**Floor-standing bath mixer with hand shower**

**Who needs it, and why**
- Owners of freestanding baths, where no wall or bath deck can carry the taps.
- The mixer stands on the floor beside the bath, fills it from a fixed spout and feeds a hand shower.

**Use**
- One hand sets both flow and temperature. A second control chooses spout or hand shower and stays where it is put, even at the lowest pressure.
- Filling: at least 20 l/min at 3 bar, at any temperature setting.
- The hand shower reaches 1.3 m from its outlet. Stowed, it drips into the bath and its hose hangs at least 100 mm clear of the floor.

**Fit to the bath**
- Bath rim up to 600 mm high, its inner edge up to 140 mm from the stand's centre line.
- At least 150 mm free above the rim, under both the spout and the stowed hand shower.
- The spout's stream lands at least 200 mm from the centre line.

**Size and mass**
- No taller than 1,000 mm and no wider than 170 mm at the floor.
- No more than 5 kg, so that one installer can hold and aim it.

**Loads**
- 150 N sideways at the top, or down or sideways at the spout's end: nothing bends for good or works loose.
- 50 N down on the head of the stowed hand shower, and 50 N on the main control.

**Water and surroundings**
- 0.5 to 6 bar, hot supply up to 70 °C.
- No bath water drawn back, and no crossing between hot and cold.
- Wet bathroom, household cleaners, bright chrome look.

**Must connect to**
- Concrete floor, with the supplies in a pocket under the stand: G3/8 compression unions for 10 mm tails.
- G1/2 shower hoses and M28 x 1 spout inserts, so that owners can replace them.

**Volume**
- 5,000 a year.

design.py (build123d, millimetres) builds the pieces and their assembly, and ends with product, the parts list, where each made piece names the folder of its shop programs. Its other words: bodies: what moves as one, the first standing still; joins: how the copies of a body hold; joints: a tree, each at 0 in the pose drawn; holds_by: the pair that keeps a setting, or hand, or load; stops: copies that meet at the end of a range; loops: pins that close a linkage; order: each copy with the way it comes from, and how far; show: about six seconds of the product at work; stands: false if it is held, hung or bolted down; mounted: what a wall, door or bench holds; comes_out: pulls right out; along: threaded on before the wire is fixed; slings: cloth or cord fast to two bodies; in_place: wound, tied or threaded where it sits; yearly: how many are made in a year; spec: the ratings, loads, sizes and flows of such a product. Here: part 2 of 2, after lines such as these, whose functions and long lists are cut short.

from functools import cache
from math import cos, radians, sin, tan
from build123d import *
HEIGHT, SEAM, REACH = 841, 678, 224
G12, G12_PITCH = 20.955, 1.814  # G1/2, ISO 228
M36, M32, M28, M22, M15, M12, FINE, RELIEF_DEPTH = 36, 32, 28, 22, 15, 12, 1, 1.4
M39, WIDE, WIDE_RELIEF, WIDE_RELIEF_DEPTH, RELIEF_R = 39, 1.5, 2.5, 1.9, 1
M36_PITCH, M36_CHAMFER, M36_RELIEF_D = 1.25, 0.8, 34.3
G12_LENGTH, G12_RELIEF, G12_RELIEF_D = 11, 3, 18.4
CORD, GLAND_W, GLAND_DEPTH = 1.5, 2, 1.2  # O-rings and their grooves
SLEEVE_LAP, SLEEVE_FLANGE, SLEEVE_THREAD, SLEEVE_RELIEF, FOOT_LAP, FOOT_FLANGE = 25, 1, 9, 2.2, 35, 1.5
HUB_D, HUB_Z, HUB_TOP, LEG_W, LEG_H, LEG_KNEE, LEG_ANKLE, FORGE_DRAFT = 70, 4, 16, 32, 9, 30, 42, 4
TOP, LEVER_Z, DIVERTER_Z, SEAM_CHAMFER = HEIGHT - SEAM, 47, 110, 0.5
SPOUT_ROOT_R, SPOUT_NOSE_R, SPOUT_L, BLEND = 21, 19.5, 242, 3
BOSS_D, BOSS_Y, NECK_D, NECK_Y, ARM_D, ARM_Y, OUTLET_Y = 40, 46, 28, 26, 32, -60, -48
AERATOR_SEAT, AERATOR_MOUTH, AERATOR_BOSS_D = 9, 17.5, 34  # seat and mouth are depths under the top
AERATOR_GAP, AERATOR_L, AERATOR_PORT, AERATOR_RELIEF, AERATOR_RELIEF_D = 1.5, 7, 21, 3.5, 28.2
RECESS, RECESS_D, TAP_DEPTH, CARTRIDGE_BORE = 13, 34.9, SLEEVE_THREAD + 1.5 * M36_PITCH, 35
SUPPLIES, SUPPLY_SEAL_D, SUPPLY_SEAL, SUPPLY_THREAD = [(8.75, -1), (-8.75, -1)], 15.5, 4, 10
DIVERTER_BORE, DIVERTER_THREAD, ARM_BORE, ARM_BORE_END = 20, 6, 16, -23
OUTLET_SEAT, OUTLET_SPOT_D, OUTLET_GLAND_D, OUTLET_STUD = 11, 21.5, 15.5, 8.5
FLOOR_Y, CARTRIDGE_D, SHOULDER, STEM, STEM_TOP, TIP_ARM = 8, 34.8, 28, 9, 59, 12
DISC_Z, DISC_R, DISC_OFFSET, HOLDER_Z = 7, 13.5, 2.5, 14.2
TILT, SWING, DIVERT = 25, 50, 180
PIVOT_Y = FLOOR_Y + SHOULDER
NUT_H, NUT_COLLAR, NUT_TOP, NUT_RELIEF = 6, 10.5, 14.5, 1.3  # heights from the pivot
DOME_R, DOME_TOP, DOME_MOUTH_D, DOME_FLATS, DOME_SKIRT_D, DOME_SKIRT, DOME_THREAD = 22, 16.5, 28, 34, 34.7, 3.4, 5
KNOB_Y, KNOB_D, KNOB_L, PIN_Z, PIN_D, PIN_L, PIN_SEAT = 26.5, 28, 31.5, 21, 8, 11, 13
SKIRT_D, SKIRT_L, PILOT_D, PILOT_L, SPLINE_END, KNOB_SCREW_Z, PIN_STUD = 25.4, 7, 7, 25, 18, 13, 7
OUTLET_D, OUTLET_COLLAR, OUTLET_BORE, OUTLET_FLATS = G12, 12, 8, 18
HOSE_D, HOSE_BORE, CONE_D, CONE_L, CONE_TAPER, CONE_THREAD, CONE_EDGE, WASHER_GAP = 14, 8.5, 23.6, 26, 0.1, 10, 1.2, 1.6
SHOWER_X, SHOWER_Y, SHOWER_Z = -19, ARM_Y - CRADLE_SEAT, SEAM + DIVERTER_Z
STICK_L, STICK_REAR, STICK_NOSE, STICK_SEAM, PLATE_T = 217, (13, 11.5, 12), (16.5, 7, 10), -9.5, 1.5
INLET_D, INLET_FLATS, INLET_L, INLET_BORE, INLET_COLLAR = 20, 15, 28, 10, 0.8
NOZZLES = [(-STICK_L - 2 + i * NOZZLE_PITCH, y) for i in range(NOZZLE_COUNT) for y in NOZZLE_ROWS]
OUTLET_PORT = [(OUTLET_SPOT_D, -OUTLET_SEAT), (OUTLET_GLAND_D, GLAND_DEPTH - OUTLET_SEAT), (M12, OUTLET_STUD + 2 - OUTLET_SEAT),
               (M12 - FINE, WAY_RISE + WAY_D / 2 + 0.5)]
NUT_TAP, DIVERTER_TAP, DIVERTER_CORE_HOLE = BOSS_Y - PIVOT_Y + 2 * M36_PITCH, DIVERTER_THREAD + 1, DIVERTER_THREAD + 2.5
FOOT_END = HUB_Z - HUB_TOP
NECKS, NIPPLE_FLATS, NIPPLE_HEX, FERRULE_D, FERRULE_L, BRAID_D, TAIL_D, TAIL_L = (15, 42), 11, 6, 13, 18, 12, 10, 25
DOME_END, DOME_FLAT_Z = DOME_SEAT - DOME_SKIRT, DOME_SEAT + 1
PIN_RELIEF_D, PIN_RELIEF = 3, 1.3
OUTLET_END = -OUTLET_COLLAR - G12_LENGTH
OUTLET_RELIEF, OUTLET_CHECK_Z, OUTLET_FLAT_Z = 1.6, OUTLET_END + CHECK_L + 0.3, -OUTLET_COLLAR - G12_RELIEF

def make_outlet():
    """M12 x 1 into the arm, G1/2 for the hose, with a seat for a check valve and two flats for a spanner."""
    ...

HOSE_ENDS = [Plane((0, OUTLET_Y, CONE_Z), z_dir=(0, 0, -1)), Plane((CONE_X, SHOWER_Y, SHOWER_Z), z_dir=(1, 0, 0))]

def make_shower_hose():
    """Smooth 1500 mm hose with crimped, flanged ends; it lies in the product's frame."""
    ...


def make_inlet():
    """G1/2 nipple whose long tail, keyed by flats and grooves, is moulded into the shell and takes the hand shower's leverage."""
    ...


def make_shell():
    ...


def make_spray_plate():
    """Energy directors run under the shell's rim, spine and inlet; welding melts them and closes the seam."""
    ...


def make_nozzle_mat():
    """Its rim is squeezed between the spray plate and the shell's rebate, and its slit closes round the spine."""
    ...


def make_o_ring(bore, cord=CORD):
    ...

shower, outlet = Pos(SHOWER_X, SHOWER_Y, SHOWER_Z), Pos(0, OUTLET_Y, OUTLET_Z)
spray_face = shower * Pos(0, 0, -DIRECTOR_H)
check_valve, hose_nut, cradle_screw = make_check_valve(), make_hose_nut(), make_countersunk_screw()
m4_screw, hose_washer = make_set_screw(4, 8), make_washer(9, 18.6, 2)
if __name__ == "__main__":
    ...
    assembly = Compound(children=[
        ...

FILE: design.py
        outlet * make_outlet(),  # Hose outlet-1
        outlet * Pos(0, 0, GLAND_DEPTH / 2) * make_o_ring(12.5),  # Outlet O-ring-1
        Pos() * make_shower_hose(),  # Shower hose-1
        *[plane * hose_nut for plane in HOSE_ENDS],  # Hose nut
        *[plane.offset(CONE_THREAD - 0.2) * hose_washer for plane in HOSE_ENDS],  # Hose washer
        shower * make_shell(),  # Shower shell-1
        shower * Plane.YZ.location * make_inlet(),  # Shower inlet-1
        spray_face * make_spray_plate(),  # Spray plate-1

        spray_face * make_nozzle_mat(),  # Nozzle mat-1
    ])


def made(folder, material, finish, *threads):
    return {"folder": folder, "material": material, "finish": finish, "threads": list(threads)}


def bought(name, material, finish, *threads, **more):
    return {"bought": name, "material": material, "finish": finish, **({"threads": list(threads)} if threads else {}), **more}


def thread(male, d, start, end, pitch=FINE):
    """start and end are points, or heights on the piece's own z axis."""
    start, end = (p if isinstance(p, tuple) else (0, 0, p) for p in (start, end))
    return {"male": male, "d": d, "pitch": pitch, "from": start, "to": end}


def seal(name):
    return bought(name, "rubber EPDM", "black rubber")


def put(copies, way, travel, **more):
    return {"put": copies.split(", "), "from": way, "travel": travel, **more}


def group(name, first, *more):
    return {"group": name, "steps": [{"put": first.split(", ")}, *more]}


MIXER, DIVERTER, HOSE = "ceramic mixing cartridge 35 mm", "ceramic diverter cartridge M22x1", "shower hose 1500 G1/2"
STAINLESS, BRASS = "stainless steel 304", "brass CW617N"
ABOVE, BELOW, FAR, NEAR, FRONT, BACK = (0, 0, 1), (0, 0, -1), (0, 1, 0), (0, -1, 0), (-1, 0, 0), (1, 0, 0)
PIVOT = (0, PIVOT_Y, SEAM + LEVER_Z)
HOT, COLD = ((x, y, TAIL_L / 2) for x, y in SUPPLIES)
COVER_RAISED = {copy: (0, 0, 150) for copy in ("Cover-1", "Cover bush-1", "Cover O-ring-1")}  # slid up the column, clear of the hex key
SPOUT_MOUTH = (-REACH, 0, HEIGHT - AERATOR_SEAT - 2)
SHOWER_MOUTH = (SHOWER_X + NOZZLES[1][0], SHOWER_Y + NOZZLES[1][1], SHOWER_Z - 4)

product = {
    "name": "Floor-mounted bath mixer with hand shower",
    "yearly": 5000,
    "pieces": {
        "Body": made("body", "brass CC754S", "chrome", thread(False, M36, 0, TAP_DEPTH, M36_PITCH),
                     thread(False, M36, (0, BOSS_Y, LEVER_Z), (0, BOSS_Y - NUT_TAP, LEVER_Z), M36_PITCH),
                     thread(False, M28, (-REACH, 0, TOP - AERATOR_MOUTH), (-REACH, 0, TOP - AERATOR_SEAT - AERATOR_RELIEF)),
                     thread(False, M12, *((0, OUTLET_Y, DIVERTER_Z + z) for _, z in OUTLET_PORT[1:3]))),
        "Column": made("column", "brass C260", "chrome"),
        "Sleeve": made("sleeve", BRASS, "chrome", thread(True, M36, SLEEVE_RELIEF, SLEEVE_THREAD, M36_PITCH)),
        "Floor bracket": made("bracket", BRASS, "brass", thread(False, M39, HUB_Z, HUB_TOP, WIDE)),
        "Foot": made("foot", BRASS, "brass", thread(True, M39, FOOT_END, -WIDE_RELIEF, WIDE)),
        "Cover": made("cover", "brass C260", "chrome"),
        "Cover bush": made("bush", BRASS, "chrome"),
        "Cartridge nut": made("cartridge_nut", BRASS, "brass", thread(True, M36, 0, NUT_H, M36_PITCH),
                              thread(True, M32, NUT_H + NUT_RELIEF, NUT_COLLAR)),
        "Trim dome": made("dome", BRASS, "chrome", thread(False, M32, DOME_END, DOME_END + DOME_THREAD)),
        "Lever": made("lever", "zinc", "chrome"),
        "Lever plug": made("plug", "TPE", "grey plastic"),
        "Knob": made("knob", BRASS, "chrome", thread(False, 4, (0, PIN_SEAT, PIN_Z), (0, PILOT_D / 2, PIN_Z), 0.7)),
        "Knob pin": made("pin", BRASS, "chrome", thread(True, 4, PIN_RELIEF, PIN_STUD, 0.7)),
        "Cradle": made("cradle", BRASS, "chrome"),
        "Cradle liner": made("liner", "TPE", "grey plastic"),
        "Hose outlet": made("outlet", BRASS, "chrome", thread(True, M12, OUTLET_RELIEF, OUTLET_STUD),
                            thread(True, G12, OUTLET_END, -OUTLET_COLLAR - G12_RELIEF, G12_PITCH)),
        "Shower shell": made("shell", "ABS", "chrome"),
        "Shower inlet": made("inlet", BRASS, "chrome", thread(True, G12, INLET_COLLAR + G12_RELIEF, G12_LENGTH, G12_PITCH)),
        "Spray plate": made("spray_plate", "ABS", "chrome"),
        "Nozzle mat": made("nozzle_mat", "silicone", "light grey plastic"),
        # High-flow units. At 20 l/min mixer, its port, diverter and an aerator would take 1.95 bar, and one hose, check valve and riser 1.2:
        # 3 bar would give about 23 l/min mixed, and 19.5 on hot or cold alone, so a flow straightener takes the aerator's place
        "Cartridge housing": bought(MIXER, "PA6-GF30", "blue plastic"),
        "Cartridge disc": bought(MIXER, "ceramic", "white plastic"),
        "Cartridge holder": bought(MIXER, "acetal (POM)", "white plastic"),
        "Cartridge stem": bought(MIXER, BRASS, "brass"),
        "Diverter shell": bought(DIVERTER, BRASS, "brass", thread(True, M22, NECK_Y - DIVERTER_THREAD, NECK_Y)),
        "Diverter spindle": bought(DIVERTER, BRASS, "brass"),
        "Flow straightener": bought("coin-slot flow straightener M28x1", "acetal (POM)", "grey plastic", thread(True, M28, -AERATOR_L, 0)),
        "Check valve": bought("check valve DN10, 14 mm push-in", "acetal (POM)", "white plastic"),
        **{name: bought(f"braided supply hose DN8 M15x1 to 10 mm tail, neck {neck}", STAINLESS, "stainless steel",
                        thread(True, M15, SUPPLY_SEAL, SUPPLY_THREAD), grams=150) for name, neck in zip(("Supply hose", "Long-neck supply hose"), NECKS)},
        "Shower hose": bought(HOSE, "TPE", "chrome", tube=HOSE_D, grams=180),
        "Hose nut": bought(HOSE, BRASS, "chrome", thread(False, G12, 0, CONE_THREAD, G12_PITCH)),
        "Lock screw": bought("ISO4026 M5x12", STAINLESS, "stainless steel"),
        "Cradle screw": bought("ISO10642 M4x12", STAINLESS, "stainless steel"),
        "Set screw": bought("ISO4026 M4x8", STAINLESS, "stainless steel"),
        "Hose washer": seal("hose washer G1/2 EPDM"),
        "Aerator washer": seal("aerator washer M28 EPDM"),
        "Cover O-ring": seal("ORING 42x2"),
        "Nipple O-ring": seal("ORING 13x1.5"),
        "Port O-ring": seal("ORING 9x1.5"),
        "Diverter O-ring": seal("ORING 17.5x1.5"),
        "Arm O-ring": seal("ORING 13.5x1.5"),
        "Outlet O-ring": seal("ORING 12.5x1.5"),
    },

    "bodies": {
        "frame": ["Body-1"],
        "holder": ["Cartridge holder-1"],
        "lever": ["Cartridge stem-1", "Lever-1", "Set screw-1", "Lever plug-1"],
        "disc": ["Cartridge disc-1"],
        "knob": ["Diverter spindle-1", "Knob-1", "Set screw-2", "Knob pin-1"],
        "shower": ["Shower shell-1", "Shower inlet-1", "Spray plate-1", "Nozzle mat-1", "Hose nut-2", "Hose washer-2"],
    },
    "joins": [
        ["Sleeve-1", "Column-1", "solder"], ["Foot-1", "Column-1", "solder"],  # soft soldered over long laps, so the drawn tube stays hard
        # Thread locker: medium strength, and on the outlet a stronger one for drinking water
        ["Sleeve-1", "Body-1", "glue"], ["Foot-1", "Floor bracket-1", "glue"], ["Knob pin-1", "Knob-1", "glue"], ["Hose outlet-1", "Body-1", "glue"],
        ["Cover bush-1", "Cover-1", "solder"],  # soft soldered
        # The check valves grip by their O-rings, and are captive behind the supply nipples and the hose's washer
        ["Check valve-1", "Body-1", "press"], ["Check valve-2", "Body-1", "press"], ["Check valve-3", "Hose outlet-1", "press"],
        ["Lever plug-1", "Lever-1", "press"],
        ["Cradle liner-1", "Cradle-1", "snap"],
        ["Shower shell-1", "Shower inlet-1", "overmould"],
        ["Spray plate-1", "Shower shell-1", "weld"],  # ultrasonic, on masked faces
    ],
    "joints": [
        {"name": "temperature", "type": "hinge", "on": "frame", "moves": "holder", "at": PIVOT, "axis": FAR, "range": [-SWING, SWING],
         "holds_by": ["Cartridge holder-1", "Cartridge housing-1"]},
        {"name": "flow", "type": "hinge", "on": "holder", "moves": "lever", "at": PIVOT, "axis": BACK, "range": [0, TILT],
         "holds_by": ["Cartridge stem-1", "Cartridge holder-1"]},
        {"name": "disc", "type": "slide", "on": "holder", "moves": "disc", "at": (0, FLOOR_Y + DISC_Z, SEAM + LEVER_Z), "axis": BELOW},
        {"name": "divert", "type": "hinge", "on": "frame", "moves": "knob", "at": (0, KNOB_Y, SHOWER_Z), "axis": NEAR, "range": [0, DIVERT],
         "holds_by": ["Diverter spindle-1", "Diverter shell-1"]},
        # The hose's 1:10 cone wedges in the liner; drawn forward, the hose leaves through the slot
        {"name": "draw", "type": "slide", "on": "frame", "moves": "shower", "at": (0, SHOWER_Y, SHOWER_Z), "axis": FRONT, "range": [0, 30], "comes_out": True},
    ],
    "loops": [{"between": ["disc", "lever"], "type": "slot", "at": (0, PIVOT_Y - TIP_ARM, SEAM + LEVER_Z), "axis": BACK, "along": FAR}],

    "stops": [
        *({"joint": "temperature", "at": a, "between": ["Cartridge holder-1", "Cartridge housing-1"]} for a in (-SWING, SWING)),
        *({"joint": "flow", "at": a, "between": ["Cartridge stem-1", "Cartridge holder-1"]} for a in (0, TILT)),
        *({"joint": "divert", "at": a, "between": ["Diverter spindle-1", "Diverter shell-1"]} for a in (0, DIVERT)),
        {"joint": "draw", "at": 0, "between": ["Hose nut-2", "Cradle liner-1"]},
    ],
    "slings": [["Shower hose-1", "frame", "shower"]],  # a limp hose that follows the hand shower
    "order": [
        group("cover", "Cover-1", put("Cover bush-1", BELOW, 35), put("Cover O-ring-1", BELOW, 35)),
        group("stand", "Column-1", put("Sleeve-1", ABOVE, 30), put("Foot-1", BELOW, 40),
              put("@cover", BELOW, 35), put("Floor bracket-1", BELOW, 25, aside=COVER_RAISED), put("Lock screw-1", BACK, 18, aside=COVER_RAISED)),
        group("diverter", "Diverter shell-1, Diverter spindle-1", put("Diverter O-ring-1, Diverter O-ring-2, Arm O-ring-1", NEAR, 45)),
        group("outlet", "Hose outlet-1", put("Outlet O-ring-1", ABOVE, 15), put("Check valve-3", BELOW, 20)),
        group("cartridge", "Cartridge housing-1, Cartridge disc-1, Cartridge holder-1, Cartridge stem-1",
              put("Port O-ring-1, Port O-ring-2, Port O-ring-3", NEAR, 10)),
        group("supply a", "Supply hose-1", put("Nipple O-ring-1", ABOVE, 15)),
        group("supply b", "Long-neck supply hose-1", put("Nipple O-ring-2", ABOVE, 15)),
        group("handle", "Shower inlet-1", put("Shower shell-1", FRONT, 35)),
        group("shower", "Spray plate-1", put("Nozzle mat-1", ABOVE, 15), put("@handle", ABOVE, 15)),
        {"put": ["Body-1"]},
        put("Check valve-1, Check valve-2", BELOW, 45), put("@supply a", BELOW, 30), put("@supply b", BELOW, 30),
        put("Aerator washer-1", BELOW, 20), put("Flow straightener-1", BELOW, 20),
        put("@diverter", FAR, 60), put("@outlet", BELOW, 20),
        put("Cradle-1", NEAR, 10), put("Cradle screw-1, Cradle screw-2", NEAR, 40), put("Cradle liner-1", FRONT, 30),
        put("@cartridge", FAR, 50), put("Cartridge nut-1", FAR, 40), put("Trim dome-1", FAR, 30),
        put("Lever-1", FAR, 30), put("Set screw-1", ABOVE, 20), put("Lever plug-1", ABOVE, 10),
        put("Knob-1", FAR, 25), put("Set screw-2", BELOW, 14), put("Knob pin-1", ABOVE, 15),
        put("@stand", BELOW, 700),
        # The shower hose is sold with its nuts captive on it, and is only screwed on at both ends
        put("Hose washer-1", BELOW, 10), {"put": ["Shower hose-1"], "in_place": "threaded"},
        {"put": ["Hose nut-1", "Hose nut-2"], "along": "Shower hose-1"}, put("Hose washer-2", FRONT, 15), put("@shower", FRONT, 20),
    ],
    "show": [
        {"move": {"flow": TILT}, "seconds": 1}, {"move": {"temperature": 40}, "seconds": 0.8}, {"move": {"temperature": -40}, "seconds": 1},
        {"move": {"divert": DIVERT, "temperature": 0}, "seconds": 1.2}, {"move": {"draw": 30}, "seconds": 0.8},
        {"move": {"draw": 0, "divert": 0, "flow": 0}, "seconds": 1.4},
    ],
    "stands": False,
    "mounted": ["Floor bracket-1"],
    "spec": {
        "grams": 5000,
        "mates": [["Hose outlet-1", "G1/2"], ["Shower inlet-1", "G1/2"], ["Body-1", "M28x1"]],
        "loads": [{"on": "Body-1", "newtons": 150, "way": FRONT, "at": (0, 0, HEIGHT)}, {"in": "Body-1", "bar": 6}, {"joint": "flow", "newtons": 50},
                  *({"on": "Body-1", "newtons": 150, "way": way, "at": (-SPOUT_L, 0, HEIGHT)} for way in (BELOW, NEAR)),
                  {"on": "Shower shell-1", "newtons": 50, "way": BELOW, "at": (SHOWER_X - STICK_L, SHOWER_Y, SHOWER_Z + STICK_NOSE[1])}],
        "flows": [
            {"of": "water", "bar": 6, "in": HOT, "out": SPOUT_MOUTH, "open": {"flow": TILT, "temperature": -SWING}, "shut": {"flow": 0}, "bore": 6},
            {"of": "water", "bar": 6, "in": COLD, "out": SHOWER_MOUTH, "open": {"flow": TILT, "temperature": SWING, "divert": DIVERT},
             "shut": {"flow": TILT, "temperature": SWING, "divert": 0}, "bore": 6},
        ],
    },
}
